**Kick-off: robotic pool cleaner**

A consumer pool brand wants a corded robotic cleaner for owners of private in-ground pools who are tired of brushing and vacuuming. We will have it made under contract, 30,000 a year. It must scrub and vacuum floor, coves and walls up to the waterline, and take in leaves, sand and silt.

**Performance**
- Travels at least 14 m/min and draws at least 15 m³/h.
- Holds at least 4 litres of debris, which the owner carries to the bin in one go. Emptying is from above, without tools and without turning the robot over.
- Pools differ in shape, so the owner must be able to alter its cleaning pattern by hand.

**Size and handling**
- Fits a carton space of 550 x 470 x 320 mm and weighs no more than 11 kg, both without cord and supply.
- One person lifts it from the pool by a handle while it is still full of water: 200 N.
- People will also drag it by the cord. That pull must not reach a watertight joint.

**Supply, given**
- The brand's poolside unit delivers 24 V DC, at most 4 A, through a two-core floating cord 8 mm across. The robot's rating is 84 W.

**Environment and safety**
- IP68, continuous running at 4 m depth, in chlorinated or salted water up to 35 °C. It dries in full sun.
- A 12 mm test finger must not reach moving pump parts, even with the robot open for cleaning.
- Toys and hoses will jam the running gear. Nothing may break before the robot notices.

**Cost**
- No more than 160 US dollars ex works, without supply and cord. This is the figure the brand will hold us to, so every part has to earn its place.

Processes and suppliers are open. Please come back with a layout and a check against each point.

## Design

**What the water and the owner ask**

Three loads matter. The handle takes 200 N. At 4 m depth, 40 kPa presses on everything that must stay dry. A jammed roller stalls the drive. On a wall, the robot must also carry its submerged weight by friction alone.

**Filters beside the motors**

Emptying from above rules out a hatch in the floor, so a filter bucket lifts out under a hinged hood. Standing the 159 mm cartridges on top of the motor box, whose roof is at 163.5 mm, gives 322 mm before any hood, over the 320 allowed. The bucket therefore straddles the box, with a debris well in front and one behind. Each well has about 73 cm² of section below the rim and is 303 mm long, so the pair holds about 4.4 litres.

Water rises through two 220 x 20 mm floor slots and past rubber flaps, which close when the pump stops. It crosses two cartridges with about 0.37 m² of pleats each (240 folds x 12.3 x 126 mm) and reaches a clean tunnel over the box. Ribs in base and hood close round the bucket to 0.3 mm, which saves gaskets at the price of a leak.

The two filter doors over the tunnel are closed plates. Mesh panels in them would open 2 x 192 x 3.4 x 3.6 mm, about 47 cm², past the pleats, and fine dirt would go that way. A 4 mm hole through the stud of each door lets the tunnel's air out.

**One dry box, everything else flooded**

Sealing the side cavities too would enclose about 1.5 litres each (50 x 300 x 100 mm). That needs 3 kg of ballast and breaks the 11 kg limit. So only one PP-GF30 box is dry, and it holds both motors and the board. Its lid closes from below on an O-ring, and outside pressure pushes it shut.

The pump motor takes 63 W and delivers 0.15 N m x 283 rad/s = 42 W, so about 20 W of heat stays in a plastic box. Each motor is therefore screwed to a brass housing whose nose passes the wall into the water. The same housing holds three 8 x 16 x 5 lip seals, bored in line with the motor's pilot.

**A propeller that also holds the robot to the wall**

A centrifugal pump suits more head and less flow than this. An axial propeller under a central outlet gives flow, and its jet presses the wheels on. With 69 mm pitch, 2,700 rpm and 27 cm² of annulus, it would move 30 m³/h without slip; the target is half of that.

At 15 m³/h the jet leaves the 63 mm chimney at 1.33 m/s and pushes with 4.17 kg/s x 1.33 = 5.5 N. I estimate the submerged weight at about 3 N, so the wheels need a friction coefficient near 0.55. That is tight on smooth tile.

**One gearmotor, one belt, no steering**

Two gearmotors would steer by turning the sides at different speeds. A second one of the same size brings the ratings to 63 + 14 + 14 = 91 W, over 84 W, and adds a motor, a housing and three seals. The cost limit decides it: one gearmotor drives both axles.

Instead of steering, a foam float under the hood is turned 25° either way by a lever round the outlet. About 2.5 N of lift then moves some 38 mm sideways, and the robot takes a different line.

A gear train across the 332 mm between axles would need several wheels running in grit. A 25 mm wide T10 polyurethane belt spans it in one piece. Two idlers press on its back, and their eccentric sleeves set the tension.

The motor gives 55 rpm and 1.2 N m. From 20 teeth to 18, the axles turn at 61 rpm, and 86 mm wheels make 16.5 m/min. The push is 1.2 x 0.9 / 0.043 = 25 N, far more than the submerged weight, so grip is the limit. The roller carries torque across to the left wheels.

At stall the motor gives 2.4 N m, and the belt pulls 2.4 / 0.0318 = 75 N. A 3 x 20 mm cross pin couples the shaft to the pulley's slotted stem. The bore stands clear of the shaft, so pulley and motor don't fight over alignment.

**Axles that live with sand**

Acetal stub axles turn in HDPE bushes with about 0.3 mm of play, so that fine grit passes. Squares of 17 and 12 mm key the belt wheel and outer wheel. At stall the smaller one sees about 2,160 / (0.208 x 12³) = 6 MPa.

The same axle, belt wheel, outer wheel and roller cap serve all four corners. On the right, the belt wheels carry the belt; on the left, a TPU tyre.

**Lifting past the latch**

Handle and hood share one 8 mm stainless shaft through the base's hinge plates. The lift goes from handle to shaft to base, and neither hood nor latch carries it. With all 200 N on one side, the shaft sees 34 MPa. The middle of the hollow ASA grip carries 100 N x 131.5 mm, about 6 MPa before its corner radii.

**Making 30,000 a year**

At this volume most parts are injection moulded, with draft, even walls and rounded hidden corners:
- **ABS** for base, panels, bucket and wheel hubs; **ASA** for hood and handle, which take most of the sun.
- **TPU** treads are moulded onto the hubs, and the brushes are moulded curled to fit their tubes.
- **Brass housings** are hot-stamped, then bored in one chucking.
- **PVC roller tubes** are sawn from pipe, and **EPDM flaps** are die cut.

Motors, belt, seals, filter packs, screws and gland parts are bought.

**Cord and wiring**

The cord enters the box roof through a compression gland, plugs in below it and crosses the left wall of the base. There a toothed strap grips it, so a pull ends in the base. It leaves at the rear through a sleeve that turns it upward. No motor or cord plug fits another's header. The controller holds the drive to 1.28 A and the pump to 2.7 A, together just under 4 A.

**Assembly and service**

The motor units go into the box, then board and lid. Propeller and vent tube follow, and the box is screwed into the base. Then come cord, bushes, axles, belt, side panels, wheels and rollers. Bucket, hood and handle are last. The owner needs only the button, the bucket and the filter doors. Each roller comes out after two screws.

**Check against the brief**

- **Size:** met, 495 x 419 x 283 mm of 550 x 470 x 320.
- **Mass:** met, 9.75 kg of 11.
- **Speed:** met, 16.5 m/min at rated motor speed, against 14.
- **Flow, scrubbing, coves and wall climbing:** to be tested, above all on tile. If the wheels slip, more foam must cut the submerged weight. Some air stays in pockets until the robot first tilts.
- **Debris:** met, about 4.4 litres to the lower rim, against 4.
- **Leaves, sand and silt:** to be tested. The doors' two air holes let little past the pleats: even if the pump motor's whole 42 W became pressure across them, 42 / 0.00417 = 10 kPa, the holes would pass 25 mm² x 4.5 m/s = 0.4 m³/h, under 3% of the flow. The 0.3 mm gaps round the tunnel's ends weigh more: 2 x 424 x 0.3 mm = 254 mm², by the same bound 4.1 m³/h. That leak must be worked out at the real pressure, and gasketed if the test shows silt in the jet. The flow test is run with dirty cartridges too.
- **Emptying from above:** met: press the button, swing the hood up and lift the bucket out.
- **Adjustable pattern:** the lever is there; its effect is to be tested. Without steering, coverage is less orderly than with two motors.
- **200 N lift:** to be tested. Shaft and grip have ample margin, 34 MPa against about 200 and 6 against about 40; the bonded handle joints and the base's hinge plates have yet to be worked out.
- **Cord pull:** the path avoids the gland; the strap's grip is to be tested.
- **Supply:** met in normal running, with 77 W and 3.25 A for the two motors. The 4 A ceiling is to be tested: the two current limits add up to 3.98 A, so the controller has almost no margin and must lower the pump's limit when the drive jams.
- **IP68 and continuous running at 4 m and 35 °C, chlorine, salt and sun:** to be tested. Salt water draws zinc out of CW617N brass, so the seal housings and their nuts must change to a resistant grade.
- **Test finger:** not shown. The widest guard gap over the propeller is 8.2 mm, and the vent tube's inlet slots are narrower, so the 12 mm shank stays out. But the standard finger's tip tapers, and the blades start 7.4 mm below the guard's top. Its reach must be drawn, and the gaps narrowed if it touches.
- **Jamming:** to be tested. I estimate 52 MPa in the pulley's slotted stem at stall, a thin margin for acetal, and the controller must see the current rise. Repeated jams also tire the stem, so it must be thickened or the 1.28 A limit lowered.
- **Cost:** not costed; parts and moulds must be quoted before release. The single gearmotor and the shared corner parts serve it. The handle ends work against it: they need a left and a right version, and their mould steel meets at under 1° and needs hardened inserts.

design.py (build123d, millimetres) builds the pieces and their assembly, and ends with product, the parts list, where each made piece names the folder of its shop programs. Its other words: bodies: what moves as one, the first standing still; joins: how the copies of a body hold; joints: a tree, each at 0 in the pose drawn; after: joints that move first; holds_by: the pair that keeps a setting, or hand, or load; stops: copies that meet at the end of a range; couples: gears, screws, belts and cables; rolls: how it runs on the floor; springs: their two ends; cables: drawn only; order: each copy with the way it comes from, and how far; show: about six seconds of the product at work; comes_out: pulls right out; along: threaded on before the wire is fixed; bends: pressed aside as the other moves; in_place: wound, tied or threaded where it sits; limbs: a latch, tab or flap that bends as part of its piece; yearly: how many are made in a year; spec: the ratings, loads, sizes and flows of such a product; turn: leaves its place by turning; drives: what moves each axis. Part 1 of 4:

FILE: design.py
"""Corded robotic pool cleaner with two brush rollers, a belt drive and a top-loading filter bucket.

x runs across, y to the rear, z up. Housings are drawn where they stand; axle parts are drawn about the x axis,
at their distance from the middle plane.
"""

import functools
import math

from build123d import *


# ---------------------------------------------------------------- sizes
WALL = 2.7
CORNER_R, ROOT_R = 1.4, 0.7  # of the mouldings' hidden inside corners: between walls, and at the roots of ribs
DRAFT = 0.6
SLOPE = math.tan(math.radians(DRAFT))
SHUT_OFF = 3.5  # degrees from the pull, where a mould's steel shuts on steel
SHUT_SLOPE = math.tan(math.radians(SHUT_OFF))
CUT = Mode.SUBTRACT
SIDES = (1, -1)

# Axles
HALF_WIDTH = 247.5
AXLE_Y, AXLE_Z = 166, 43
WHEEL_R, WHEEL_RIBS, WHEEL_X = 43, 40, 214
BRUSH_R, BRUSH_HALF, BRUSH_ROWS, BRUSH_BLADES = 43.5, 139, 14, 10
TUBE_D, TUBE_WALL, TUBE_HALF = 50, 2, 144
KEY_W, KEY_L = 6, 3.5  # notch and lug that clock each roller cap
CAP_X, HEAD_X = 146.5, 157.5  # outer face of the roller cap; inner face of the stub axle's disc
STUB_ROOT, STUB_END, CORE_END = 160, 225, 205
JOURNALS, BUSH_D, JOURNAL_PLAY, BUSH_KEY = (21, 16), 25, 0.3, 3  # the inner and the outer journal
WHEEL_SQUARE, HUB_SQUARE = 17, 12  # at their roots, in the belt wheel and in the wheel hub
STUDS, STUD_HOLE = [(x, s * 5) for x in range(-120, 121, 60) for s in SIDES], 5  # the brush is buttoned to its tube there
TONGUE_W, TONGUE_Z = 11, (-15.5, 8)
PULLEY_X, TEETH_X, RING_X, BRACKET_X = 167.5, 170, 198, 201
ARM_Y = 131.4  # face of the bracket's arm, clear of the inner tyre
BRACKET_T, EAR_R, HUB_X, BEARING_X, SCREW_X, FLANGE_T = 4, 23, 207.3, 202.5, 152, 2.2
BUSH_X = STUB_ROOT + 0.4  # inner end of the bushes in the side wall
SPIGOT_END, SPIGOT_WALL, SWAGE = BRACKET_X - 0.4, 1.4, (0.9, 1.4)  # a pulley's spigot is swaged that far into its flange ring, outward and along

# Belt drive, T10 to ISO 17396
BELT_PITCH, BELT_TEETH, BELT_X, BELT_W = 10, 96, 171.5, 25
BELT_LUGS, TYRE_LUGS, LUG_L = 36, 7, 12
WHEEL_TEETH, DRIVE_TEETH = 18, 20
CORD_DEPTH, TOOTH_H, BAND_BACK, BELT_BACK = 0.92, 2.5, 1.08, 4.4  # from the cords to the tooth land, to the band's back and to the lugs' tops
DRIVE_Z, IDLER_Y, IDLER_R, POST_D, POST_BORE = 128, 64, 25.8, 20, 15.2
BELT_SET = 0.3  # the idlers squeeze the lugs by that much
SLEEVE_D, SLEEVE_THROW, SLEEVE_NOTCHES, NOTCH_R, POST_END = 26.5, 1.25, 16, (17.3, 20), BRACKET_X - 1  # the idlers' eccentrics take up 3 mm of belt either way
IDLER_X = (PULLEY_X + 0.4, BRACKET_X - 1.4)
SLEEVE_SHORT = 0.3  # a sleeve ends that far short of its post, so that the side panel never seats on it

# Base
BASE_X, FLOOR_Z, LEDGE_Z = 165, 14, 158
FASCIA = [(168, LEDGE_Z), (187.5, 118), (194.5, 81)]  # y, z
FASCIA_LOW_Z = 80  # its edge, just clear of the brush
TUB = [(116, FLOOR_Z + 3), (117, 68), (147, 98), (148, LEDGE_Z + 1)]  # y, z of the tub's inside
TUB_X, SEAL_GAP = 160.6, 0.3  # the gap at which base and hood close round the bucket
SHIELD = [(85, FLOOR_Z + 0.3), (84.5, 58), (55.5, 62), (49.5, 166), (41, 175), (0, 175.5)]  # y, z of the wall panel that shuts the bucket's tunnel
VENT_D = 4  # air holes, at the top of every hollow
BAY_VENTS = [(60, 155), (135, 153), (157, -154), (75, -156)]
HOOD_VENTS, WALL_VENT = [(0, 122), (198.5, 45), (-198.5, 45), (0, 149.5)], ((70, 86), (194.5, 199.5))
HUMPS = [(149, LEDGE_Z, LEDGE_Z), (133, 177, 175), (108, 196, 188), (79, 203, 192), (46, 196, 184), (20, 186, 176), (0, 183, 174)]  # y, z inside, z outside
SHELF_Z, STEP_Z, POCKET_Z, POCKET_X, RISER_Y = 139, 124, 108, 41, 172
LEDGE_LINE = [(152, LEDGE_Z), (123, 149), (94, SHELF_Z)]  # x, z
LABEL_X, LABEL_Z = (82.5, 147), (101, 125)
INTAKE_Y, INTAKE_L, INTAKE_W = 91, 220, 20
PANEL_SCREWS = [(112, 118), (100, 172)]  # y, z
PANEL_BOSS_X = 186
DRAIN_Z, FLOOR_DRAIN_X = 48, 65
BAR_Y, BAR_W, BAR_H, BAR_L, BAR_RIB_X = -167, 20, 8, 270, 110
FLAP_T, PEG_D, PEG_HOLE, SIDE_FLAP_SLOT = 1.5, 3.2, 3, 11.8  # the flaps are stretched over their pegs
SIDE_PEG_L, BUTTON_REACH = 3.5, 4
SIDE_FLAP, FLOOR_FLAP, INTAKE_FLAP = ((42, 42), 4), ((92, 28), 8), ((INTAKE_L + 10, 32), 4)  # size, corner radius
FLOOR_FLAP_PEGS, FLOOR_FLAP_Y, INTAKE_FLAP_Y = [(x, -8) for x in (-36, -18, 0, 18, 36)], -2, 12
CORD_D, CORD_HOLE_Z, CORD_HOLE_D = 8, 143.5, 25  # the hole passes the cord's connector with its gland parts
CORD_Y, CORD_Z, CORD_LEAN, NOTCH_W, CORD_BEND, CORD_RISE = 184, 128, 22, 13, 3 * CORD_D, 45  # where the cord leaves the rear face, and how its sleeve turns it upward
CORD_EXIT = Pos(NOTCH_W / 2 - BASE_X, CORD_Y, CORD_Z) * Rot(CORD_LEAN - 90, 0, 0)
STRAP_X, STRAP_Y, STRAP_PITCH, STRAP_T, JAW_PITCH, JAW_BITE = -182, 78, 20, 4, 7, (0.6, 1.4)  # saddle and strap bite that deep into the cord
STRAP_SCREWS = [(STRAP_Y, CORD_HOLE_Z + s * STRAP_PITCH / 2) for s in SIDES]

# Side panel
PANEL_X, PANEL_BOW, FENDER_OUT, PANEL_EAR_X, PANEL_LOW_Z, ARCH_R = 220.5, 1300, 16, 211.5, 66, 47
SKIRT = [(125, 20), (0, 29), (-125, 20)]  # y, z of its arched lower edge
FENDER = [((79, 77), (88, 57)), ((90, 98), (99, 82)), ((110, 118), (118, 106)), ((140, 132), (143, 121)), ((168, 135), (168, 126)), ((205, 128), (205, 118))]  # y, z at its root and its edge
GILLS = [(78, 81, 121), (88, 86, 126), (98, 92, 131)]  # z, from y, to y

# Hood: its long lines as (angle from upright, x, radius) about a cross axis at HOOD_Z
HOOD_Z, HOOD_EDGE_Z = 70, 160.4
HOOD_LINES = {
    "crown": [(-78, 0, 200), (-70, 0, 199), (-63, 0, 200), (-56, 0, 202), (-44, 0, 202), (-22, 0, 200.5), (-10, 0, 200), (0, 0, 202), (10, 0, 210), (21, 0, 227), (29, 0, 243.5), (35, 0, 246.5), (42, 0, 234.5), (50, 0, 211), (58, 0, 194.5), (66, 0, 184)],
    "nose edge": [(-78, 8, 199.8), (-70, 8, 198.8), (-63, 10, 199.8), (-56, 16, 201.5), (-50, 38, 200.5), (-42, 56, 199), (-33, 68, 197.5), (-20, 73, 196), (-8, 71, 196), (0, 70, 198.5), (10, 68, 207.5), (21, 64, 224), (29, 60, 240), (35, 58, 243), (42, 56, 231.5), (50, 54, 209), (58, 52, 193), (66, 52, 183)],
    "nose foot": [(-78, 22, 199.2), (-70, 22, 198.2), (-63, 32, 196.5), (-54, 54, 194.5), (-43, 72, 193), (-30, 79, 193), (-20, 78.5, 194), (-8, 76, 195.3), (0, 75.5, 198), (10, 76, 207), (21, 76, 223), (29, 74, 238), (35, 72, 240.5), (42, 70, 229.5), (50, 68, 208), (58, 66, 192.5), (66, 66, 182.5)],
    "ridge edge": [(-78, 86, 196), (-69, 86, 194), (-49, 86, 192.5), (-34, 85.5, 192.5), (-21, 84, 193), (-8, 81, 194.5), (0, 81, 197.5), (10, 85, 206.3), (21, 89, 222), (29, 88, 236), (35, 86, 238), (42, 81, 227.5), (50, 78, 207), (58, 76, 191.5), (66, 76, 182)],
    "ridge foot": [(-78, 92, 191), (-68, 94, 188.5), (-48, 97.5, 184), (-35, 97.5, 183.5), (-26, 94, 186), (-11, 88, 191), (0, 88, 196.8), (10, 94, 205.5), (21, 101, 220.5), (29, 101, 233.5), (35, 99, 234.5), (42, 94, 225), (50, 88, 205.5), (58, 86, 190.5), (66, 86, 181.5)],
    "dome edge": [(-78, 104, 189), (-60, 104, 185.2), (-42, 102, 183.2), (-34, 102, 183.3), (-25, 112, 185), (-15, 127, 188), (-2, 140.5, 193.5), (7, 145, 201), (17, 144, 212), (26, 136, 223), (34, 126, 227), (42, 116, 219), (50, 108, 202), (58, 101, 188.5), (66, 98, 180.5)],
    "dome foot": [(-78, 116, 187), (-60, 114, 184), (-42, 107, 182.5), (-34, 107, 181), (-24, 119, 178), (-14, 138, 175.5), (-1, 155, 174), (7, 157.5, 174), (20, 157.5, 174.5), (34, 151, 176), (50, 132, 179), (58, 119, 180), (66, 112, 179)],
    "band foot": [(-78, 163, 181), (-60, 163, 180.5), (-40, 163.5, 178), (-22, 163, 175.5), (-5, 162, 174), (5, 162, 174), (22, 163, 174.5), (40, 163.5, 177), (60, 163, 180), (66, 163, 180)],
    "band edge": [(-78, 169, 181), (-60, 169, 180.6), (-40, 168.5, 181), (-22, 168, 183.5), (0, 167.5, 186), (22, 168, 183.5), (40, 168.5, 181), (60, 169, 180.4), (66, 169, 180.4)],
    "shoulder": [(-78, 202.5, 180.5), (-60, 202.5, 180.5), (-30, 202, 182.3), (0, 202, 186), (30, 202, 182.3), (60, 202.5, 180.5), (66, 202.5, 180.5)],
}
HOOD_BLENDS = [60, 4, 6, 2.5, 2.5, 4, 2, 2, 4]  # how far each line's rounding reaches
HOOD_LIP = [(57, 126), (75, 132), (94, 141), (123, 151), (145, 158), (167, HOOD_EDGE_Z)]  # x, z
OUTLET_BORE_R, OUTLET_R, OUTLET_Z, GROOVE_R, GROOVE_Z, DISH_R, DISH_Z, DISH_TILT = 36.2, 41.5, 268, 63, 243, 82, 267, 3.5
WINDOW_T, WINDOW_HALF = 2.4, 65.7  # its corners are flattened there, so that the gate's stub stays clear of the hood
HINGE_Y, HINGE_Z, HINGE_D, HINGE_HALF = 178, 168, 8, 161
SHAFT_TAP, SHAFT_DRILL, SHAFT_CHAMFER = 11, 14, 0.6
LUG_X, HANDLE_EYE_X, KNUCKLE_X, CHEEK_T = (96, 116), (126, 137), (141, 161), 3.4
BUTTON_Z, BUTTON_W, BUTTON_H, BUTTON_TRAVEL = 159.5, 33, 18, 3.5
LATCH_Y, LATCH_T, BARB, LEAF_HALF, LEAF_W, LEAF_T, LEAF_POST_X = -168.5, 3, 2.8, 56, 12, 0.6, 50
LEAF_FLAT, LEAF_BEND, LEAF_R, LEAF_HOLE = 12, 8, 6, 3.2
RAIL_X, RAIL_Z, RUNNER_Y, GUIDE_SCREWS = 22.4, (143.5, 146), (-176.5, -159.7), [(s * 35, -169) for s in SIDES]
LEVER_POST_Y, LEVER_SWING, THUMB_TAB = 53, 25, (62, 118)
PRONG_ANGLE, POST_END_Z, PAD_SQUEEZE = 10, 230, 0.8

# Handle
GRIP_Y, GRIP_SEAM, HANDLE_HALF, LAP, EYE_D = 187.5, 79, 142, 6, 11.4
DOG_Y, DOG_Z, HEEL_Y = (182, 185.5), (186, 206), (174.4, 201.2)
COIL_X, COIL_R, COIL_WIRE, COIL_PITCH, COIL_TURNS, COIL_LEGS = 117.2, 8.2, 1.2, 1.45, 5.25, (27, 23)

# Bucket and filters
BUCKET_Z, BUCKET_X, BUCKET_Y, BUCKET_RIM_Z, BUCKET_TOP_Z = 22, 153.4, 145, 169, 232
DECK_Z, CHIMNEY_STEP_Z, CHIMNEY_Z, TUNNEL_Z = 216, 229, 237, 168
FILTER_Y, FILTER_Z, FILTER_LEAN = 53.5, 56, 4.3  # the lean lets the mould shut at 3 degrees in the windows behind the cartridges
FILTER_L, FILTER_H, FILTER_T, PLEATS = 300, 158.8, 18, 120
SEAT_Z, SEAT_RIBS = FILTER_Z - 1.5, (-128, -64, 64, 128)  # a cartridge stands on ribs, clear of the corner's radius and of its gate's stub
MEDIA_L, MEDIA_Z, LINTEL_Z = 280, (8, 134), 188
TAB_X, TAB_Y, CATCH_Z, TAB_SWING = (44, 64), 61.9, 201, 4
FLAP_Z, INTAKE_FLAP_T, STRIP_Y, STRIP_W, STRIP_T, STRIP_SCREWS = 62, 1, 76.5, 8, 2.5, (-96, -32, 32, 96)
STRIP_SLEEVE, FLAP_SQUEEZE = 5, 0.2
POCKET_HALF, POCKET_DEEP, POCKET_TOP, GRIP_SKIRT = 27, 9, 160, 12
DOOR_X, DOOR_Y, DOOR_T, DOOR_HINGE, DOOR_PIN_D, DOOR_SWING = (40, 141), 43, 3, (145, 220), 3, 127
DOOR_HOLE_X, DOOR_HOLE_Y, DOOR_PIN_L = (51, 138), 36, 12

# Motor box
BOX_X, BOX_Y, BOX_WALL, BOX_Z, ROOF_Z = 121, 34.5, 3.5, 42, 160  # inside, at the roof
FLANGE_X, FLANGE_Y, LID_T = 138, 50, 4
LID_SCREWS = [(x, s * 45.5) for x in (-100, -50, 0, 50, 100) for s in SIDES] + [(s * 132, y) for y in (-24, 24) for s in SIDES]
BOX_FEET, FOOT_D, FOOT_SPIGOT = [(s * 131, t * 43) for s in SIDES for t in SIDES], 9, 2.5
FOOT_HOLE, FOOT_SLOT = 5, 1.6  # the far holes are that much longer, as box and base shrink differently
SHAFT_D, SEAL_D, SEAL_W, SEALS = 8, 16, 5, 3
# Each motor is piloted and screwed to a brass seal housing, whose nose passes the wall and gives the motor's heat to the water
HOUSING_D, HOUSING_FLATS, HOUSING_T, HOUSING_L, PILOT_D, PILOT_L, LIP_D, LIP_T = 52, 44, 5, 20, 25, 2.2, 11, 1.8
NOSE_D, NOSE_PITCH, NOSE_THREAD, NOSE_CHAMFER, BOSS_T, RING_CORD = 25, 1.5, 9, 1, 7, 2.5
MOTOR_SCREWS, MOTOR_HOLE, MOTOR_SINK = [(s * 14, t * 14) for s in SIDES for t in SIDES], 4.3, 9.1
PUMP_D, PUMP_L, PUMP_Z = 63, 100, ROOF_Z - HOUSING_T
GEAR_SEAT, GEAR_D, PIN_X = 120, 52, 153
PIN_L, PIN_SLOT, PIN_SLOT_END = 20, (3.6, 3.4), PIN_X + 3.5  # the drive pin; its slot in the pulley's stem, across the mouth and the round root
GEAR_X = GEAR_SEAT - HOUSING_T
VENT_SCREWS = [(s * 36, t * 24) for s in SIDES for t in SIDES]
PROP_Z, PROP_R, PROP_BLADES, PROP_PITCH, PROP_WRAP, DUCT_R = (182, 201), 29, 3, 69, 84, 30.2
PUMP_END_Z, TERMINAL_Y, TERMINAL_Z = 196, 4, 65
GLAND_X, GLAND_Z, GLAND_TOP, INLET_Z, CONNECTOR_D, CORD_TOP = -68, 145, 166, 127, 11, 192.5
BOARD_X, BOARD_Z, BOARD_L, BOARD_W, BOARD_T, BOARD_INSET = -62, BOX_Z + 8, 104, 58, 1.6, 4.5
BOARD_HOLES = [(s * (BOARD_L / 2 - BOARD_INSET), t * (BOARD_W / 2 - BOARD_INSET)) for s in SIDES for t in SIDES]
BOARD_PLUGS = {"J1": (-42, 0), "J2": (16, 20), "J3": (16, -20)}
# No lead fits another's header: JST VH for the cord, JST XA for the gearmotor, and the wide JST VH without its middle pin for the pump
PLUG_PINS = {"J1": (3.96, 1.7), "J2": (2.5, 0.95), "J3": (7.92, 1.7)}  # pitch, hole
PLUG_BODIES = {"J1": (8.4, 7.8, 16), "J2": (6.4, 7.5, 9.8), "J3": (8.4, 11.8, 16)}  # depth, width, height


# ---------------------------------------------------------------- helpers
def outline(plane, points, at=0):
    """A closed outline of straight sides on the plane, at that height over it."""
    return Wire.make_polygon([plane.from_local_coords((u, v, at)) for u, v in points])


def path(plane, at, *runs):
    """A closed outline on the plane: single points are joined straight, three points are an arc, more a smooth curve."""
    runs = [[plane.from_local_coords((*p, at)) for p in (run if isinstance(run, list) else [run])] for run in runs]
    edges = []
    for run, after in zip(runs, runs[1:] + runs[:1]):
        if len(run) > 1:
            edges.append(Edge.make_three_point_arc(*run) if len(run) == 3 else Edge.make_spline(run))
        if (run[-1] - after[0]).length > 1e-6:
            edges.append(Edge.make_line(run[-1], after[0]))
    return Wire(edges)


def rounded(plane, us, vs, r, at=0):
    """A rectangle with round corners."""
    (u0, u1), (v0, v1), k = sorted(us), sorted(vs), r * (1 - math.sqrt(0.5))
    if r <= 0:
        return outline(plane, [(u0, v0), (u1, v0), (u1, v1), (u0, v1)], at)
    return path(plane, at, [(u1 - r, v0), (u1 - k, v0 + k), (u1, v0 + r)], [(u1, v1 - r), (u1 - k, v1 - k), (u1 - r, v1)],
                [(u0 + r, v1), (u0 + k, v1 - k), (u0, v1 - r)], [(u0, v0 + r), (u0 + k, v0 + k), (u0 + r, v0)])


def ruled(*outlines):
    return Solid.make_loft(list(outlines), ruled=True)


def prism(plane, span, *runs):
    """A path drawn out square to its plane."""
    return Solid.extrude(Face(path(plane, span[0], *runs)), plane.z_dir * (span[1] - span[0]))


def pad(plane, us, vs, span, r=0, draft=DRAFT):
    """A block that narrows by its draft from the first height to the second."""
    (u0, u1), (v0, v1), d = sorted(us), sorted(vs), abs(span[1] - span[0]) * math.tan(math.radians(draft))
    first = rounded(plane, us, vs, r, span[0])
    if not draft:
        return Solid.extrude(Face(first), plane.z_dir * (span[1] - span[0]))
    return ruled(first, rounded(plane, (u0 + d, u1 - d), (v0 + d, v1 - d), r and max(r - d, 0.3), span[1]))


def box(xs, ys, zs):
    return pad(Plane.XY, xs, ys, zs, draft=0)


def peg(plane, at, d, span, draft=DRAFT):
    """A round pin that narrows by its draft from the first height to the second."""
    length = abs(span[1] - span[0])
    foot = Plane(plane.from_local_coords((*at, span[0])), z_dir=plane.z_dir * (1 if span[1] > span[0] else -1))
    if not draft:
        return Solid.make_cylinder(d / 2, length, foot)
    return Solid.make_cone(d / 2, d / 2 - length * math.tan(math.radians(draft)), length, foot)


def spun(points, axis=Axis.Z, start=0, angle=360):
    """A section of (radius, height) points turned about an axis through the origin."""
    face = Face(outline(Plane.XZ, points) if axis == Axis.Z else outline(Plane.XY, [(h, r) for r, h in points]))
    return Solid.revolve(face.rotate(axis, start), angle, axis)


def inset(points, d):
    """An open line of points, moved by d to its left."""
    ways = [Vector(b[0] - a[0], b[1] - a[1]).normalized() for a, b in zip(points, points[1:])]
    moved = []
    for k, (u, v) in enumerate(points):
        before, after = ways[max(k - 1, 0)], ways[min(k, len(ways) - 1)]
        way = (before + after).normalized()
        far = (d[k] if isinstance(d, list) else d) / way.dot(before)
        moved.append((u - way.Y * far, v + way.X * far))
    return moved


def flipped(points):
    """The same line on the other side, run backward."""
    return [(-u, v) for u, v in reversed(points)]


def polar(r, angle, centre=(0, 0)):
    return (centre[0] + r * math.cos(math.radians(angle)), centre[1] + r * math.sin(math.radians(angle)))


def both(shapes, plane=Plane.YZ):
    """The shapes and their mirror images."""
    return [*shapes, *(s.mirror(plane) for s in shapes)]


def corners(shapes):
    return both(both(shapes), Plane.XZ)


def around(shape, count, axis=Axis.Z, start=0):
    return [shape.rotate(axis, start + 360 * k / count) for k in range(count)]


def creases(shape, where=lambda at: True, inside=True):
    """The edges at which two faces meet in a sharp inside corner, or else in an outside one; where: which of them, by their middles."""
    seen, found = {}, []
    for face in shape.faces():
        for edge in face.edges().filter_by(lambda e: where(e @ 0.5)):
            normal = face.normal_at(edge @ 0.5)
            if edge in seen and seen[edge].get_angle(normal) > 25 and (seen[edge].cross(normal).dot(edge % 0.5) > 0) == inside:
                found.append(edge)
            seen[edge] = normal
    return found


def eased(room, where=lambda at: True, r=CORNER_R):
    """The room of a core with its edges rounded, so that the walls round it meet in a radius."""
    return room.fillet(r, creases(room, where, inside=False))


def along(keys, t):
    """The values at t on a smooth curve through rows of (t, value, value, ...)."""
    k = max(i for i in range(len(keys) - 1) if i == 0 or keys[i][0] <= t)
    a, b, before, after = keys[k], keys[k + 1], keys[max(k - 1, 0)], keys[min(k + 2, len(keys) - 1)]
    h = b[0] - a[0]
    s = (t - a[0]) / h
    return tuple((1 + 2 * s) * (1 - s) ** 2 * a[i] + s * s * (3 - 2 * s) * b[i] + h * s * (1 - s) ** 2 * (b[i] - before[i]) / (b[0] - before[0])
                 + h * s * s * (s - 1) * (after[i] - a[i]) / (after[0] - a[0]) for i in range(1, len(a)))


# ---------------------------------------------------------------- hood
def flank_x(y):
    """The side panel's flank is bowed in plan."""
    return PANEL_X - y * y / (2 * PANEL_BOW)


def hump_line(x, down=0):
    """The wavy top of the side panel at x, from rear to front."""
    share = (x - BASE_X) / (flank_x(80) - BASE_X)
    half = [(y - (x - BASE_X) * SLOPE, zi + (zo - zi) * share - (x - BASE_X) * SLOPE) for y, zi, zo in HUMPS]
    return inset(half + flipped(half[:-1]), down)


def hood_section(angle, depth):
    """The hood's cross section in the plane at that angle, that deep under the skin."""
    now, then = ([along(line, t) for line in HOOD_LINES.values()] for t in (angle, angle + 0.1))
    half = now + [(now[-1][0] + 9, 98 - 3 * depth)]
    drift = [Vector(b[0] - a[0], b[1] - a[1]) / (a[1] * math.radians(0.1)) for a, b in zip(now, then)] + [Vector()]
    normals = [(Vector(*a) - Vector(*b)).normalized() for a, b in zip(half, inset(half, 1))]
    half = inset(half, [-depth * math.hypot(1, n.dot(v)) for n, v in zip(normals, drift)])
    half[0] = (0, half[0][1])
    line = [Vector(x, r * math.sin(math.radians(angle)), HOOD_Z + r * math.cos(math.radians(angle))) for x, r in flipped(half[1:]) + half]
    blends = HOOD_BLENDS + [4 + 9 * math.cos(math.radians(1.3 * angle)) ** 2 - depth / 2]
    blends = blends[:0:-1] + blends
    edges, last = [], line[0]
    for before, corner, after, blend in zip(line, line[1:], line[2:], blends):
        a, b = (corner + (p - corner) * (1 / math.hypot(2.3, (p - corner).length / blend)) for p in (before, after))
        # The crown is laid in narrow strips
        strips = 4 if 0 in (before.X, corner.X) else 1
        edges += [*(Edge.make_line(last + (a - last) * (k / strips), last + (a - last) * ((k + 1) / strips)) for k in range(strips)), Edge.make_bezier(a, corner, b)]
        last = b
    return Wire([*edges, Edge.make_line(last, line[-1]), Edge.make_line(line[-1], line[0])])


@functools.cache
def hood_body(depth=0):
    return Solid.make_loft([hood_section(angle, depth) for angle in range(-78, 67, 6)])


def under_hood(lift=0):
    """All that lies below the hood's rim."""
    lip = [(x, z + lift) for x, z in HOOD_LIP]
    wave = [(y, z + lift) for y, z in hump_line(202, -2.4)]
    front = prism(Plane.XZ, (0, 260), (-260, 60), (260, 60), (260, lip[-1][1]), lip[::-1], flipped(lip)[::-1], (-260, lip[-1][1]))
    skirt = prism(Plane.YZ, (186, 260), (-156, 60), (156, 60), (156, 150), wave, (-156, 150))
    return front.fuse(box((-260, 260), (0, 260), (60, HOOD_EDGE_Z + lift)), *both([skirt]))


def hood_hollows(grow=0):
    """The dish round the outlet, and the groove in which the float lever lies."""
    dish = spun([(0, -grow), (DISH_R - 2 + grow, -grow), (DISH_R + grow, 2 - grow / 2), (DISH_R + 6 + grow, 30), (0, 30)])
    groove = spun([(0, GROOVE_Z - grow), (GROOVE_R - 4 + grow, GROOVE_Z - grow), (GROOVE_R - 2 + grow, 260), (GROOVE_R + 5 + grow, 280), (0, 280)])
    return [Pos(0, 0, DISH_Z) * Rot(DISH_TILT, 0, 0) * dish, groove]


def window_prism(grow, zs, draft=1):
    """The window's plan, that much larger at the skin's height, opening upward."""
    def plan(z):
        g = grow + (z - 240) * math.tan(math.radians(draft))
        side = [(66.5 + g, -57), (63 + g, -88), (58.5 + g, -110 - g / 2)]
        nose = [(53 + g * 0.6, -117 - g), (0, -132 - g), (-53 - g * 0.6, -117 - g)]
        back = [(-47 - g / 3, -54 + g), (0, -73.5 + g), (47 + g / 3, -54 + g)]
        top = [(53, -51.5 + g), (63 + g * 0.6, -52 + g)]
        return path(Plane.XY, z, side, nose, flipped(side), *flipped(top), back, *top)
    return ruled(plan(zs[0]), plan(zs[1]))


WINDOW_HOOKS = [(0, -128, -1, 206), (57, -55.9, 1, 244), (-57, -55.9, 1, 244)]  # x, y of the ledge's edge, way of the barb, z of its catch


def dog_face(z):
    """y of the face at which the handle rests against the hood's lugs."""
    return DOG_Y[0] - (z - DOG_Z[0]) * SLOPE


def hinge_lug(xs, reach):
    """A lug round the hinge shaft. Its square heel lands on the base at 90 degrees."""
    def side(x, less):
        return Wire.make_polygon([(x + less * (z - 156) * SLOPE, y, z) for y, z in
                                  [(reach, HOOD_EDGE_Z + 0.2), (184, HOOD_EDGE_Z + 0.2), (186.8, 164), (HINGE_Y + 10, HINGE_Z), (HINGE_Y + 10, 179), (dog_face(180), 180), (dog_face(DOG_Z[1]), DOG_Z[1]), (reach, 218)]])
    return ruled(side(xs[0], 1), side(xs[1], -1))


def lug_bore():
    return peg(Plane.YZ, (HINGE_Y, HINGE_Z), HINGE_D + 0.7, (LUG_X[1] + 1, LUG_X[0] - 1))


def oval(grow, ys, draft=0):
    """The button's outline of four arcs, that much larger, narrowing by its draft from the first y to the second."""
    a, b = BUTTON_W / 2, BUTTON_H / 2
    chord, joint = math.hypot(a, b), math.degrees(math.atan2(a, b))
    end_r = chord * (chord - a + b) / (2 * a)

    def plan(y):
        g = grow - abs(y - ys[0]) * math.tan(math.radians(draft))
        end = [polar(end_r + g, angle, (a - end_r, BUTTON_Z)) for angle in (-joint, 0, joint)]
        other = flipped(end)
        return path(Plane.XZ, -y, end, [end[2], (0, BUTTON_Z + b + g), other[0]], other, [other[2], (0, BUTTON_Z - b - g), end[0]])
    return ruled(plan(ys[0]), plan(ys[1])) if draft else Solid.extrude(Face(plan(ys[0])), (0, ys[1] - ys[0], 0))


def button_hole():
    return oval(0.2, (LATCH_Y - 1, -230))


def hood_vents():
    return [peg(Plane.XY, at, VENT_D, (290, 235), 0) for at in HOOD_VENTS]


def fences():
    """Ribs that close the hood round the bucket's rim, so that the pump draws through the floor, and that hold the bucket down"""
    low, high, tip = BUCKET_RIM_Z - 4, 290, 1.4
    x, y = BUCKET_X + (low - BUCKET_Z) * SLOPE - WALL - SEAL_GAP, BUCKET_Y - WALL - SEAL_GAP
    inside = pad(Plane.XY, (-x, x), (-y, y + 9), (low, high), CORNER_R, -DRAFT) - pad(Plane.XY, (tip - x, x - tip), (tip - y, 200), (low - 1, high + 1))
    under_arches = prism(Plane.YZ, (-170, 170), (-BUCKET_Y, 150), bucket_arc(-3), (BUCKET_Y, 150)) & box((-170, 170), (3 - y, 170), (0, high))
    rear = pad(Plane.XY, (-156, 156), (BUCKET_Y + SEAL_GAP + 0.3, BUCKET_Y + SEAL_GAP + 0.3 + tip), (low + 1, high), draft=-DRAFT)
    keeper = pad(Plane.XY, (x, x + 4.5), (-1.2, 1.2), (BUCKET_TOP_Z + 0.3, high), draft=-DRAFT)
    return [inside.cut(under_arches, box((-170, 170), (y - 2.5, 220), (0, high + 2))), rear, *both([keeper])]


def make_hood():
    lug_cheeks = [(LUG_X[0], LUG_X[0] + CHEEK_T), (LUG_X[1] - CHEEK_T, LUG_X[1])]
    with BuildPart() as ribs:
        # Ledge under the window, with a flat catch for each of its hooks
        add(window_prism(3, (195, 275), -1) - hood_body(5.2) - window_prism(-4, (190, 280), 0))
        add([box((x - 8, x + 8), (y, y + way * 3), (z, 275)) for x, y, way, z in WINDOW_HOOKS])
        # Stops of the button and bosses of its guide
        add(both([pad(Plane.XY, (19, 21.6), (-192, LATCH_Y + 0.3), (190, RAIL_Z[1] + 4))]))
        add([peg(Plane.XY, at, 7.4, (190, RAIL_Z[1])) - peg(Plane.XY, at, 2.35, (RAIL_Z[1], RAIL_Z[1] + 11.5)) for at in GUIDE_SCREWS])
        add(fences())
        add(hood_body(1.2), mode=Mode.INTERSECT)
    with BuildPart() as hood:
        add(hood_body())
        add([under_hood(), *hood_hollows()], mode=CUT)
        # Hinge lugs, each two cheeks and a barrel between them
        add(both([hinge_lug(xs, 140) for xs in lug_cheeks] + [peg(Plane.YZ, (HINGE_Y, HINGE_Z), 14, (LUG_X[0] + 1, LUG_X[1] - 1), 0)]))
        dish, groove = hood_hollows(WALL)
        walls = dish + groove
        add(hood_body(WALL) - walls.fillet(CORNER_R, creases(walls)), mode=CUT)
        add(ribs.part)
        add(window_prism(0, (190, 280)) - hood_body(WINDOW_T + 0.1), mode=CUT)
        add(window_prism(-4, (190, 280), 0), mode=CUT)
        # Outlet collar with its cross of twin bars
        with BuildSketch(Plane.XZ):
            Polygon((0, GROOVE_Z - 1), (47, GROOVE_Z - 1), (45.5, 259), (44, 264), (OUTLET_R + 0.5, 267.2), (OUTLET_R - 1, OUTLET_Z), (0, OUTLET_Z), align=None)
        revolve(axis=Axis.Z)
        add(spun([(0, 230), (44.5, 230), (42.8, 258), (41, 262.5), (OUTLET_BORE_R + 2, 264), (OUTLET_BORE_R, 264), (OUTLET_BORE_R, 270), (0, 270)]), mode=CUT)
        # Skirt that drops over the chimney
        add(spun([(OUTLET_BORE_R + 0.4, CHIMNEY_STEP_Z + 0.4), (OUTLET_BORE_R + 2, CHIMNEY_STEP_Z + 0.4), (OUTLET_BORE_R + 2.4, 264), (OUTLET_BORE_R, 264)]))
        bar = [(-40, 264), (-40, 266.5), [(-37, 266.5), (0, 269), (37, 266.5)], (40, 266.5), (40, 264), [(37, 264), (0, 259), (-37, 264)]]
        add([ruled(path(plane, s * 3, *bar), path(plane, s * 5.2, *bar)) for plane in (Plane.XZ, Plane.YZ) for s in SIDES])
        # Slot whose ends stop the lever's prongs, ticks for its settings, button hole, hinge bores and air holes
        reach = LEVER_SWING + PRONG_ANGLE + 1.65
        add(spun([(LEVER_POST_Y - 4.3, 235), (LEVER_POST_Y + 4.3, 235), (LEVER_POST_Y + 4.3, 243.5), (LEVER_POST_Y - 4.3, 243.5)], start=90 - reach, angle=2 * reach), mode=CUT)
        add([Pos(0, 0, DISH_Z) * Rot(DISH_TILT, 0, 0) * box((-0.6, 0.6), (68, 76), (-0.4, 2)).rotate(Axis.Z, s * a) for a in (31, 36, 41) for s in SIDES], mode=CUT)
        add([button_hole(), *both([lug_bore()]), *hood_vents()], mode=CUT)
        # Radii at the roots of the outlet's collar and skirt, of the side fences and of the hinge barrels
        fillet(creases(hood.part, lambda at: abs(at.Z - GROOVE_Z) < 0.01 and math.hypot(at.X, at.Y) < 60
                       or OUTLET_BORE_R + 2 < math.hypot(at.X, at.Y) < OUTLET_BORE_R + 3 and at.Z < 264
                       or 148 < abs(at.X) < 151 and abs(at.Y) < 139
                       or LUG_X[0] + 1 < abs(at.X) < LUG_X[1] - 1 and at.Y > 170), ROOT_R)
    return hood.part


def on_hook(hook, side):
    """A side view of (way of the barb, z) points, as wide as that hook, which tapers to 6 at its catch"""
    x, y, way, z = hook
    return ruled(*[Wire.make_polygon([(x + s * (3 + (v - z) * SHUT_SLOPE), y + way * u, v) for u, v in side]) for s in SIDES])


def hook_slots():
    """Over each barb the window is open, for the steel that forms the catch."""
    return [on_hook(hook, [(-0.2, hook[3] - 0.1), (0.7, hook[3] - 0.1), (0.7 + (280 - hook[3]) * SHUT_SLOPE, 280), (-0.9, 280)]) for hook in WINDOW_HOOKS]


def make_window():
    with BuildPart() as window:
        add(window_prism(-0.3, (190, 280)) & box((-WINDOW_HALF, WINDOW_HALF), (-140, 0), (185, 285)))
        add(hood_body(), mode=Mode.INTERSECT)
        add(hood_body(WINDOW_T), mode=CUT)
        # Three snap hooks with a lead-in
        for hook in WINDOW_HOOKS:
            z = hook[3]
            add(on_hook(hook, [(0.6, 275), (0.6, z - 1), (-0.6, z - 4), (-1.7, z - 4), (-2.6, 275)]) & hood_body(1.2))
        add(hook_slots(), mode=CUT)
    return window.part


def leaf_back(x):
    """y of the latch spring's rear face, x from the middle."""
    return LATCH_Y + LATCH_T + (x - LEAF_FLAT) * math.tan(math.radians(LEAF_BEND)) + LEAF_T / math.cos(math.radians(LEAF_BEND))


def bucket_arc(rise=0):
    return [(-BUCKET_Y, BUCKET_RIM_Z + rise), (0, BUCKET_TOP_Z + rise), (BUCKET_Y, BUCKET_RIM_Z + rise)]


def sector(start, end, lean=1.2, level=GROOVE_Z):
    """All between two angles about the outlet at that level, narrowing upward; its sides lean that much at the lever's rim."""
    def plan(z):
        less = (z - level) * lean / 60
        return outline(Plane.XY, [(0, 0), *(polar(130, start + less + (end - start - 2 * less) * k / 4) for k in range(5))], z)
    return ruled(plan(220), plan(280))


def lever_arms(less=0):
    """The two arms of the float lever as a solid, less that much all over."""
    low = GROOVE_Z - less
    return spun([(47.6 + less, low), (58.4 - less, low), (58 - less, 261.5 - less), (56.5 - less, 263 - less), (48 + less, 263 - less)], start=-90) & sector(-25 + less, 205 - less)


def thumb_sector(less=0):
    """The mould shuts on itself along the thumb tab's sides, so they lean more."""
    return sector(THUMB_TAB[0] + less, THUMB_TAB[1] - less, SHUT_OFF, 259)


def under_thumb_tab():
    return spun([(48.8, 225), (48.9, 255), (50.5, 267.5), (54, 272.5), (80, 272.5), (84, 225)]) & thumb_sector()


def prongs():
    """The two blades that carry the float round with the lever."""
    blade = pad(Plane.XY, (-1.7, 1.7), (LEVER_POST_Y - 4.2, LEVER_POST_Y + 4.2), (271, POST_END_Z + 2))
    return [blade.rotate(Axis.Z, s * PRONG_ANGLE) for s in SIDES]


def make_float_lever():
    with BuildPart() as lever:
        add(lever_arms())
        # Thumb tab, reaching over the dish, with a notch in its middle
        add(spun([(48.2, 255), (57, 255), (57, GROOVE_Z), (58.5, GROOVE_Z), (58.8, 271.8), (71, 271.8), (71, 273.5), (69.5, 275), (55, 274.5), (49.5, 268)]) & thumb_sector())
        add(prism(Plane.XZ, (-40, -80), (-13, 276), (-9, 273.2), (9, 273.2), (13, 276)), mode=CUT)
        add(lever_arms(2.4), mode=CUT)
        add(spun([(50.5, 250), (55.3, 250), (55.1, 270.8), (54, 270.8), (51.5, 267)]) & thumb_sector(2.5), mode=CUT)
        # Post on which the float's washer seats
        add([post & under_thumb_tab() for post in (peg(Plane.XY, (0, LEVER_POST_Y), 8, (271, POST_END_Z)), *prongs())])
        add([peg(Plane.XY, (0, LEVER_POST_Y), 2.95, (POST_END_Z, 258)), peg(Plane.XY, (0, LEVER_POST_Y), 3.2, (276, 260))], mode=CUT)
    return lever.part


def make_float():
    """Its tongue is squeezed between washer and hood, and that friction keeps the setting."""
    top = GROOVE_Z - WALL + PAD_SQUEEZE
    with BuildPart() as float_:
        add(spun([(68, 224), (122, 224), (121, 256), (113, 266), (69.5, 266)], start=52, angle=76))
        add(spun([(41.5, POST_END_Z), (70, POST_END_Z), (70, top), (41.8, top)], start=70, angle=40))
        add([peg(Plane.XY, (0, LEVER_POST_Y), 7.6, (top + 1, POST_END_Z - 1)),
             *(pad(Plane.XY, (-1.5, 1.5), (LEVER_POST_Y - 4.1, LEVER_POST_Y + 4.1), (top + 1, POST_END_Z - 1)).rotate(Axis.Z, s * PRONG_ANGLE) for s in SIDES)], mode=CUT)
    return float_.part


def button_face(back=0):
    """All that lies in front of the button's face, which leans with the hood."""
    return Pos(0, -181 + back, BUTTON_Z) * Rot(-25, 0, 0) * box((-40, 40), (-40, 0), (-40, 40))


def runner_groove():
    """It widens both ways from the back of the hook plate."""
    return [pad(Plane.XZ, (RAIL_X - 0.15, 30), (RAIL_Z[0] - 0.1, RAIL_Z[1] + 0.1), (-LATCH_Y - LATCH_T, -y - s), draft=-DRAFT) for y, s in zip(RUNNER_Y, (-1, 1))]


def make_button():
    back, catch = LATCH_Y + LATCH_T, STEP_Z - WALL - 0.2
    with BuildPart() as button:
        add(oval(0, (back, -190), 1))
        add(button_face(), mode=CUT)
        # Hook plate, with a barb whose underside leads it in
        add(prism(Plane.YZ, (-25, 25), (back, 169.2), (LATCH_Y, 169.2), (LATCH_Y, catch), (LATCH_Y - BARB, catch), (LATCH_Y - BARB, catch - 1), (LATCH_Y + 0.5, 109.5), (back, 109.5)))
        add(prism(Plane.YZ, (-22.5, 22.5), (back + 1, catch - 2), (LATCH_Y - 1, catch - 2.2), (LATCH_Y + 1, 115), (back + 1, 113)), mode=CUT)
        # Grooved runners, which slide on the guide's rails
        add(both([pad(Plane.XZ, (RAIL_X - 2.6, 25), (RAIL_Z[0] - 2.5, RAIL_Z[1] + 2.5), (-back, -y)) for y in RUNNER_Y]))
        add(both(runner_groove()), mode=CUT)
        # Cored round the boss of the spring's screw
        add(oval(-2.2, (back, -190), 1) - button_face(2.6) - peg(Plane.XZ, (0, BUTTON_Z), 6.6, (190, -back - 1)), mode=CUT)
        add(peg(Plane.XZ, (0, BUTTON_Z), 2.3, (-back, -back + 11)), mode=CUT)
        # Ring groove in the face
        add((oval(-2.2, (-170, -195)) - oval(-3.4, (-170, -195))) & button_face(0.6), mode=CUT)
    return button.part


def make_latch_guide():
    """Two rails for the button, and a wall that stops it and carries the tips of its spring"""
    stop, top, half = RUNNER_Y[1] + BUTTON_TRAVEL, BUTTON_Z + LEAF_W / 2 + 1, LEAF_POST_X + 1.4
    with BuildPart() as guide:
        with BuildSketch(Plane.XY.offset(RAIL_Z[0])):
            wing = [(RAIL_X, stop), (RAIL_X, RUNNER_Y[0] + 1), (RAIL_X + 0.6, RUNNER_Y[0]), (39, RUNNER_Y[0] + 2), (half, stop - 6), (half, stop + 2.5)]
            Polygon(*wing, *flipped(wing), align=None)
        extrude(amount=RAIL_Z[1] - RAIL_Z[0])
        add([pad(Plane.XY, (-half, half), (stop, stop + 2.5), (RAIL_Z[1], top)),
             *both([pad(Plane.XY, (LEAF_POST_X - 1.4, half), (leaf_back(LEAF_POST_X + 1.2) - 0.15, stop + 1), (RAIL_Z[1], top))])])
        add([peg(Plane.XY, at, 3.1, (RAIL_Z[0] - 1, RAIL_Z[1] + 1), 0) for at in GUIDE_SCREWS], mode=CUT)
    return guide.part


def make_latch_spring():
    turn = math.radians(LEAF_BEND)
    with BuildPart() as spring:
        with BuildSketch(Plane.XY.offset(-LEAF_W / 2)):
            tip = (LEAF_HALF, (LEAF_HALF - LEAF_FLAT) * math.tan(turn))
            line = [(-tip[0], tip[1]), (-LEAF_FLAT, 0), (LEAF_FLAT, 0), tip]
            strip = Polygon(*line, *inset(line, LEAF_T)[::-1], align=None)
            knees = strip.vertices().filter_by(lambda v: abs(v.X) < LEAF_HALF / 2).group_by(Axis.Y)
            fillet(knees[0], LEAF_R + LEAF_T)
            fillet(vertices().filter_by(lambda v: abs(v.X) < LEAF_HALF / 2 and abs(v.Y - LEAF_T) < 1e-3), LEAF_R)
        extrude(amount=LEAF_W)
        add(peg(Plane.XZ, (0, 0), LEAF_HOLE, (-2, 2), 0), mode=CUT)
    return spring.part


# ---------------------------------------------------------------- handle
def grip_section(x, half_y, z0, z1, r, less=0):
    """A rounded rectangle whose top and bottom fall a little from the middle, for draft."""
    w, r = half_y - less, max(r - less, 1)
    fall, k = (w - r) * 2 * SLOPE, r * (1 - math.sqrt(0.5))
    low, high = z0 + less + fall, z1 - less - fall
    rear = [[(w - r, low), (w - k, low + k), (w, low + r)], [(w, high - r), (w - k, high - k), (w - r, high)]]
    return path(Plane.YZ.shift_origin((0, GRIP_Y, 0)), x, (0, low - fall), *rear, (0, high + fall), flipped(rear[1]), flipped(rear[0]))


GRIP = [(0, 13, 237, 265, 8), (44, 13.5, 236.5, 265.5, 8), (52, 15, 231, 274, 8), (66, 17.3, 224, 274.8, 8), (GRIP_SEAM, 17.5, 224, 275, 8)]  # x, half depth, z from, z to, corner
GRIP_END = [GRIP[-1], (100, 17.2, 224.4, 273.8, 8), (117, 16.8, 225, 270.6, 9), (129, 16.4, 225.5, 266.3, 10), (136.5, 15.6, 226.5, 261, 10), (140.5, 13.4, 228.5, 255.5, 9), (HANDLE_HALF, 10.5, 232, 250, 6.5)]


def grip_body(less=0, past=0):
    rows = GRIP[:-1] + [(GRIP_SEAM + past, *GRIP[-1][1:])]
    return ruled(*[grip_section(*row, less) for row in [(-x, *rest) for x, *rest in rows[:0:-1]] + rows])


def make_handle_grip():
    with BuildPart() as grip:
        add(grip_body())
        # Spigots of half the wall, over which the ends are bonded
        add(both([ruled(grip_section(GRIP_SEAM - 1, *GRIP[-1][1:], 1.5), grip_section(GRIP_SEAM + LAP, *GRIP[-1][1:], 1.6))]))
        add(grip_body(3, LAP + 1), mode=CUT)
    return grip.part

def grip_end_body(less=0):
    rows = GRIP_END if not less else [(GRIP_SEAM - 1, *GRIP[-1][1:]), *GRIP_END[1:-2], (HANDLE_HALF - less, 14.5, 227.2, 258, 9)]
    return ruled(*[grip_section(*row, less) for row in rows])


def handle_leg(less, xs):
    """The leg's outline, narrowing outward; its heel lands on the base at 90 degrees."""
    def side(x):
        d = less + (x - HANDLE_EYE_X[0]) * SLOPE
        eye = [polar(9 - d, a, (HINGE_Y, HINGE_Z)) for a in (170, 260, 350)]
        return path(Plane.YZ, x, eye, (HINGE_Y + 10 - d, HINGE_Z + 3), (HINGE_Y + 10 - d, 186), (HEEL_Y[1] - 0.2 - d, 222), (HEEL_Y[1] - 0.2 - d, 236 - d), (HEEL_Y[0] + 0.6 + d, 236 - d), (HEEL_Y[0] + d, 205))
    return ruled(side(xs[0]), side(xs[1]))


def make_right_handle_end():
    x0, x1 = HANDLE_EYE_X
    with BuildPart() as end:
        add(grip_end_body())
        add([handle_leg(0, (x0, x1)), ruled(*[rounded(Plane.YZ, (HEEL_Y[0] - d, HEEL_Y[1] + d), (223.5 + d, 231), 0, x) for x, d in ((GRIP_SEAM, 0.5), (x0, 0))])])
        add(handle_leg(2.6, (x0 - 1, x1 - 2.8)) & prism(Plane.XZ, (0, -300), (x0 - 2, 150), (x1, 150), (x1, 223.1), (x0 - 2, 223.3)), mode=CUT)
        add([grip_end_body(3), pad(Plane.YZ, (GRIP_Y - 10.3, GRIP_Y + 11.2), (226.8, 240), (GRIP_SEAM - 1, x1 - 2.6), 3)], mode=CUT)
        add(ruled(grip_section(GRIP_SEAM - 1, *GRIP[-1][1:], 1.4), grip_section(GRIP_SEAM + LAP + 0.2, *GRIP[-1][1:], 1.52)), mode=CUT)
        # Notch in the seam
        add(pad(Plane.YZ, (GRIP_Y - 3, GRIP_Y + 3), (GRIP[-1][3] - 2.5, GRIP[-1][3] + 1), (GRIP_SEAM - 1, GRIP_SEAM + 2.5)), mode=CUT)
        # Eye, and the web between leg and grip that rests against the hood's lug
        add(peg(Plane.YZ, (HINGE_Y, HINGE_Z), 16, (x1 - 1, x0)))
        add(ruled(*[outline(Plane.YZ, [(dog_face(DOG_Z[0]) - d, DOG_Z[0] - d), (DOG_Y[1] + d, DOG_Z[0] - d), (DOG_Y[1] + d, 225), (dog_face(225) - d, 225)], x)
                    for x, d in ((LUG_X[1] - 3, -0.03), (x1 - 1, 0.21))]))
        add(peg(Plane.YZ, (HINGE_Y, HINGE_Z), EYE_D, (x0, x1 + 1)), mode=CUT)
    return end.part


def make_left_handle_end():
    with BuildPart() as end:
        add(mirror(make_right_handle_end(), Plane.YZ, mode=Mode.PRIVATE))
    return end.part


def make_hinge_bush():
    (x0, x1), shoulder = (LUG_X[1] + 0.3, KNUCKLE_X[0] - 0.6), HANDLE_EYE_X[0]
    with BuildPart() as bush:
        add([peg(Plane.YZ, (0, 0), 14, (shoulder, x0), 1), peg(Plane.YZ, (0, 0), EYE_D + 0.08, (shoulder, x1))])
        chamfer(bush.edges().filter_by(GeomType.CIRCLE).sort_by(Axis.X)[-1], 0.4)
        add(peg(Plane.YZ, (0, 0), HINGE_D + 0.68, (x0, x1)), mode=CUT)
    return bush.part


def make_hinge_shaft():
    with BuildPart() as shaft:
        Cylinder(HINGE_D / 2, 2 * HINGE_HALF, rotation=(0, 90, 0))
        chamfer(shaft.edges().filter_by(GeomType.CIRCLE), SHAFT_CHAMFER)
        # M4 for the end screws
        add(both([spun([(0, HINGE_HALF), (2, HINGE_HALF), (2, HINGE_HALF - SHAFT_TAP), (1.65, HINGE_HALF - SHAFT_TAP), (1.65, HINGE_HALF - SHAFT_DRILL), (0, HINGE_HALF - SHAFT_DRILL - 1)], Axis.X)]), mode=CUT)
    return shaft.part


def make_handle_spring():
    """One leg lies under the hood's rim, the other behind the handle's web."""
    r, w, x1 = COIL_R, COIL_WIRE / 2, COIL_X + COIL_TURNS * COIL_PITCH
    with BuildPart() as spring:
        with BuildSketch(Plane.XY):
            with Locations(((COIL_X + x1) / 2, r)):
                RectangleRounded(x1 - COIL_X + COIL_WIRE + 0.04, COIL_WIRE + 0.04, w - 0.05)
        revolve(axis=Axis.X)
        add([peg(Plane.XZ, (COIL_X, -r), COIL_WIRE, (0, COIL_LEGS[0]), 0), peg(Plane.XY, (x1, r), COIL_WIRE, (0, COIL_LEGS[1]), 0)])
    return spring.part


# ---------------------------------------------------------------- belt drive
def pitch_radius(teeth):
    return teeth * BELT_PITCH / (2 * math.pi)


def belt_route(idler_z):
    """The pitch line's rear half, from the top of the drive pulley to the middle of the lower run.
    Each wheel is (centre, radius, heading on arrival, heading on leaving); a negative radius is wrapped by the belt's back."""
    wheels = [((0, DRIVE_Z), pitch_radius(DRIVE_TEETH)), ((IDLER_Y, idler_z), -(IDLER_R - BELT_SET + BELT_BACK)), ((AXLE_Y, AXLE_Z), pitch_radius(WHEEL_TEETH))]
    headings = [0, *(math.atan2(b[1] - a[1], b[0] - a[0]) + math.asin((rb - ra) / math.dist(a, b)) for (a, ra), (b, rb) in zip(wheels, wheels[1:])), -math.pi]
    return [(centre, r, a, b) for (centre, r), a, b in zip(wheels, headings, headings[1:])]


def on_wheel(wheel, heading, out=0):
    (y, z), r = wheel[:2]
    return (y - (r + out) * math.sin(heading), z + (r + out) * math.cos(heading))


def belt_spans(route):
    """Lengths of each wrap and of the straight run after it."""
    ends = [on_wheel(w, w[2]) for w in route[1:]] + [(0, AXLE_Z - route[-1][1])]
    return [(w[1] * (w[2] - w[3]), math.dist(on_wheel(w, w[3]), end)) for w, end in zip(route, ends)]


def idler_height():
    """Where the idlers take up the belt's whole length."""
    low, high = 90, 120
    while high - low > 1e-4:
        middle = (low + high) / 2
        low, high = (middle, high) if 2 * sum(map(sum, belt_spans(belt_route(middle)))) > BELT_TEETH * BELT_PITCH else (low, middle)
    return round(low, 2)


IDLER_Z = idler_height()
POST = polar(SLEEVE_THROW, -45, (IDLER_Y, IDLER_Z))  # the eccentric stands across the belt's push, in the middle of its take-up
ROUTE = belt_route(IDLER_Z)
# The rear axle stands turned by this, the front one the other way, so that their grooves meet the belt's teeth and the brushes' seams lie inward
AXLE_TURN = (math.degrees(ROUTE[2][2] + sum(map(sum, belt_spans(ROUTE)[:2])) / ROUTE[2][1]) + 180 / WHEEL_TEETH) % (360 / WHEEL_TEETH) + 180 / WHEEL_TEETH


def belt_place(s):
    """The place on the pitch line, s from the top: its y runs along the belt, its z outward."""
    s = s % (BELT_TEETH * BELT_PITCH)
    side, s = (1, s) if s <= BELT_TEETH * BELT_PITCH / 2 else (-1, BELT_TEETH * BELT_PITCH - s)
    for wheel, (wrap, run) in zip(ROUTE, belt_spans(ROUTE)):
        if s <= wrap + run or wheel is ROUTE[-1]:
            heading, past = wheel[2] - min(s, wrap) / wheel[1], max(s - wrap, 0)
            y, z = on_wheel(wheel, heading)
            return Pos(0, side * (y + past * math.cos(heading)), z + past * math.sin(heading)) * Rot(side * math.degrees(heading), 0, 0)
        s -= wrap + run


def belt_loop(out, xs):
    """All that lies inside the line that far outside the pitch line."""
    arcs = [[on_wheel(w, h, out) for h in (w[2], (w[2] + w[3]) / 2, w[3])] for w in ROUTE]
    top = [flipped(arcs[0])[0], arcs[0][0], arcs[0][2]]
    return prism(Plane.YZ, xs, top, arcs[1], arcs[2], flipped(arcs[2]), flipped(arcs[1]))


def belt_tooth():
    return prism(Plane.YZ, (BELT_X, BELT_X + BELT_W), (-3, 0), (-1.75, -CORD_DEPTH - TOOTH_H), (1.75, -CORD_DEPTH - TOOTH_H), (3, 0))


def belt_lugs():
    """The two lugs of the tread, one at each edge and notched from it."""
    middle, top = BELT_X + BELT_W / 2, BELT_BACK + 1.5
    lug = prism(Plane.YZ, (middle, middle + BELT_W / 2), (-LUG_L / 2, -0.3), (LUG_L / 2, -0.3), (LUG_L / 2, top), (-LUG_L / 2, top))
    lug -= pad(Plane.XY, (middle + 3, middle + BELT_W), (-3.8, 3.8), (top + 0.5, BAND_BACK + 0.6), 3.4, 8)
    return [lug, lug.mirror(Plane.YZ.offset(middle))]


def make_belt():
    xs, step = (BELT_X, BELT_X + BELT_W), BELT_TEETH * BELT_PITCH / BELT_LUGS
    tooth, lugs = belt_tooth(), belt_lugs()
    with BuildPart() as belt:
        add(belt_loop(BAND_BACK, xs))
        add([belt_place((k + half / 2) * step) * lug for k in range(BELT_LUGS) for half, lug in enumerate(lugs)])
        add(belt_loop(BELT_BACK, (xs[0] - 1, xs[1] + 1)), mode=Mode.INTERSECT)
        add(belt_loop(-CORD_DEPTH, xs), mode=CUT)
        add([belt_place(k * BELT_PITCH) * tooth for k in range(BELT_TEETH)])
    return belt.part


def make_inner_tyre():
    r = pitch_radius(WHEEL_TEETH)
    with BuildPart() as tyre:
        with BuildSketch(Plane.YZ.offset(BELT_X)):
            Circle(r + BAND_BACK)
            Circle(r - CORD_DEPTH - 0.2, mode=CUT)
        extrude(amount=BELT_W)
        add(around(Pos(0, 0, r) * belt_tooth(), WHEEL_TEETH, Axis.X))
        add([copy for half, lug in enumerate(belt_lugs()) for copy in around(Pos(0, 0, r - 0.6) * lug, TYRE_LUGS, Axis.X, 180 / TYRE_LUGS * half)])
        add(peg(Plane.YZ, (0, 0), 2 * (r + BELT_BACK), (PULLEY_X, BRACKET_X), 0), mode=Mode.INTERSECT)
    return tyre.part


def square(side, root, xs, play=0.1):
    """A tapered square of the stub axle between two x, with round corners and that much play."""
    half = [side / 2 + play - (x - root) * SLOPE for x in xs]
    return ruled(*[rounded(Plane.YZ, (-h, h), (-h, h), side / 4, x) for h, x in zip(half, xs)])


def toothed_rim(teeth):
    """A pulley's rim, solid, with a groove at the top."""
    def rim(x):
        less = (x - (TEETH_X + RING_X) / 2) * SLOPE
        r = pitch_radius(teeth) - CORD_DEPTH - less
        mouth, floor, runs = math.degrees((3.05 + less) / r), math.degrees((1.95 + less) / (r - TOOTH_H)), []
        for k in range(teeth):
            a, step = 90 + 360 * k / teeth, 360 / teeth
            runs += [polar(r - TOOTH_H - 0.3, a - floor), polar(r - TOOTH_H - 0.3, a + floor), [polar(r, a + mouth), polar(r, a + step / 2), polar(r, a + step - mouth)]]
        return path(Plane.YZ, x, *runs)
    return ruled(rim(TEETH_X), rim(RING_X))


def ring_seat(teeth):
    return pitch_radius(teeth) - CORD_DEPTH - TOOTH_H - 1


def spigot(teeth, swaged):
    """The rim that carries the flange ring: moulded straight and longer, then hot-swaged into the ring's countersink."""
    seat, (out, deep) = ring_seat(teeth), SWAGE
    inner, mouth = seat - SPIGOT_WALL, RING_X + FLANGE_T
    head = [(seat, mouth - deep), (seat + out, mouth), (seat + out, SPIGOT_END)]
    stock = out * (deep / 2 + SPIGOT_END - mouth) / SPIGOT_WALL
    end = [*head, (inner, SPIGOT_END)] if swaged else [(seat, SPIGOT_END + stock), (inner, SPIGOT_END + stock)]
    return spun([(inner, RING_X), (seat, RING_X), *end], Axis.X)


def pulley_body(teeth, hub_r, swaged):
    """Flange, toothed rim and a spigot for the second flange, cored from both sides down to a ribbed web."""
    r, inner, mid = pitch_radius(teeth), ring_seat(teeth) - SPIGOT_WALL, (PULLEY_X + BRACKET_X) / 2
    with BuildPart() as pulley:
        add([spun([(0, PULLEY_X), (r + 1.5, PULLEY_X), (r + 1.5, TEETH_X - 0.6), (r - 0.5, TEETH_X), (0, TEETH_X)], Axis.X), toothed_rim(teeth)])
        for mouth, floor in ((PULLEY_X, mid - 1.3), (RING_X, mid + 1.3)):
            pocket = eased(spun([(hub_r, mouth), (inner, mouth), (inner - 0.3, floor), (hub_r + 0.3, floor)], Axis.X, 90), lambda at: abs(at.X - mouth) > 1, 1)
            cells = pocket.cut(*around(pad(Plane.YZ, (-1.1, 1.1), (5, 40), (floor + (floor - mouth) / 100, mouth * 2 - floor)), 6, Axis.X)).solids()
            add([eased(cell, lambda at: abs(at.X - mouth) > 1, ROOT_R) for cell in cells], mode=CUT)
        add([spigot(teeth, swaged), peg(Plane.YZ, (0, 0), 2 * hub_r, (RING_X, SPIGOT_END))])
    return pulley.part


def make_belt_wheel(swaged=True):
    with BuildPart() as wheel:
        add(pulley_body(WHEEL_TEETH, 11.8, swaged))
        add(square(WHEEL_SQUARE, PULLEY_X, (PULLEY_X - 1, BRACKET_X)), mode=CUT)
    return wheel.part


def flange_ring(teeth):
    r, bore, (out, deep), back = pitch_radius(teeth), ring_seat(teeth) + 0.05, SWAGE, RING_X + FLANGE_T
    with BuildPart() as ring:
        with BuildSketch(Plane.XY):
            Polygon((RING_X, bore), (RING_X, r - 0.5), (RING_X + 0.6, r + 1.5), (back, r + 1.5), (back, bore + out - 0.05), (back - deep + 0.08, bore), align=None)
        revolve(axis=Axis.X)
    return ring.part


def make_wheel_flange():
    return flange_ring(WHEEL_TEETH)


def make_drive_flange():
    return flange_ring(DRIVE_TEETH)


def crush_ribs(root, tip, xs, count=8):
    """Ribs about the x axis that give when a bearing or tube is pressed over them, each with a lead-in at the second x."""
    lead = xs[1] - math.copysign(1.5, xs[1] - xs[0])
    rib = prism(Plane.XZ, (-1, 1), (xs[0], root), (xs[1], root), (lead, tip), (xs[0], tip)) & pad(Plane.YZ, (-0.55, 0.55), (0, 2 * root), xs)
    return around(rib, count, Axis.X)
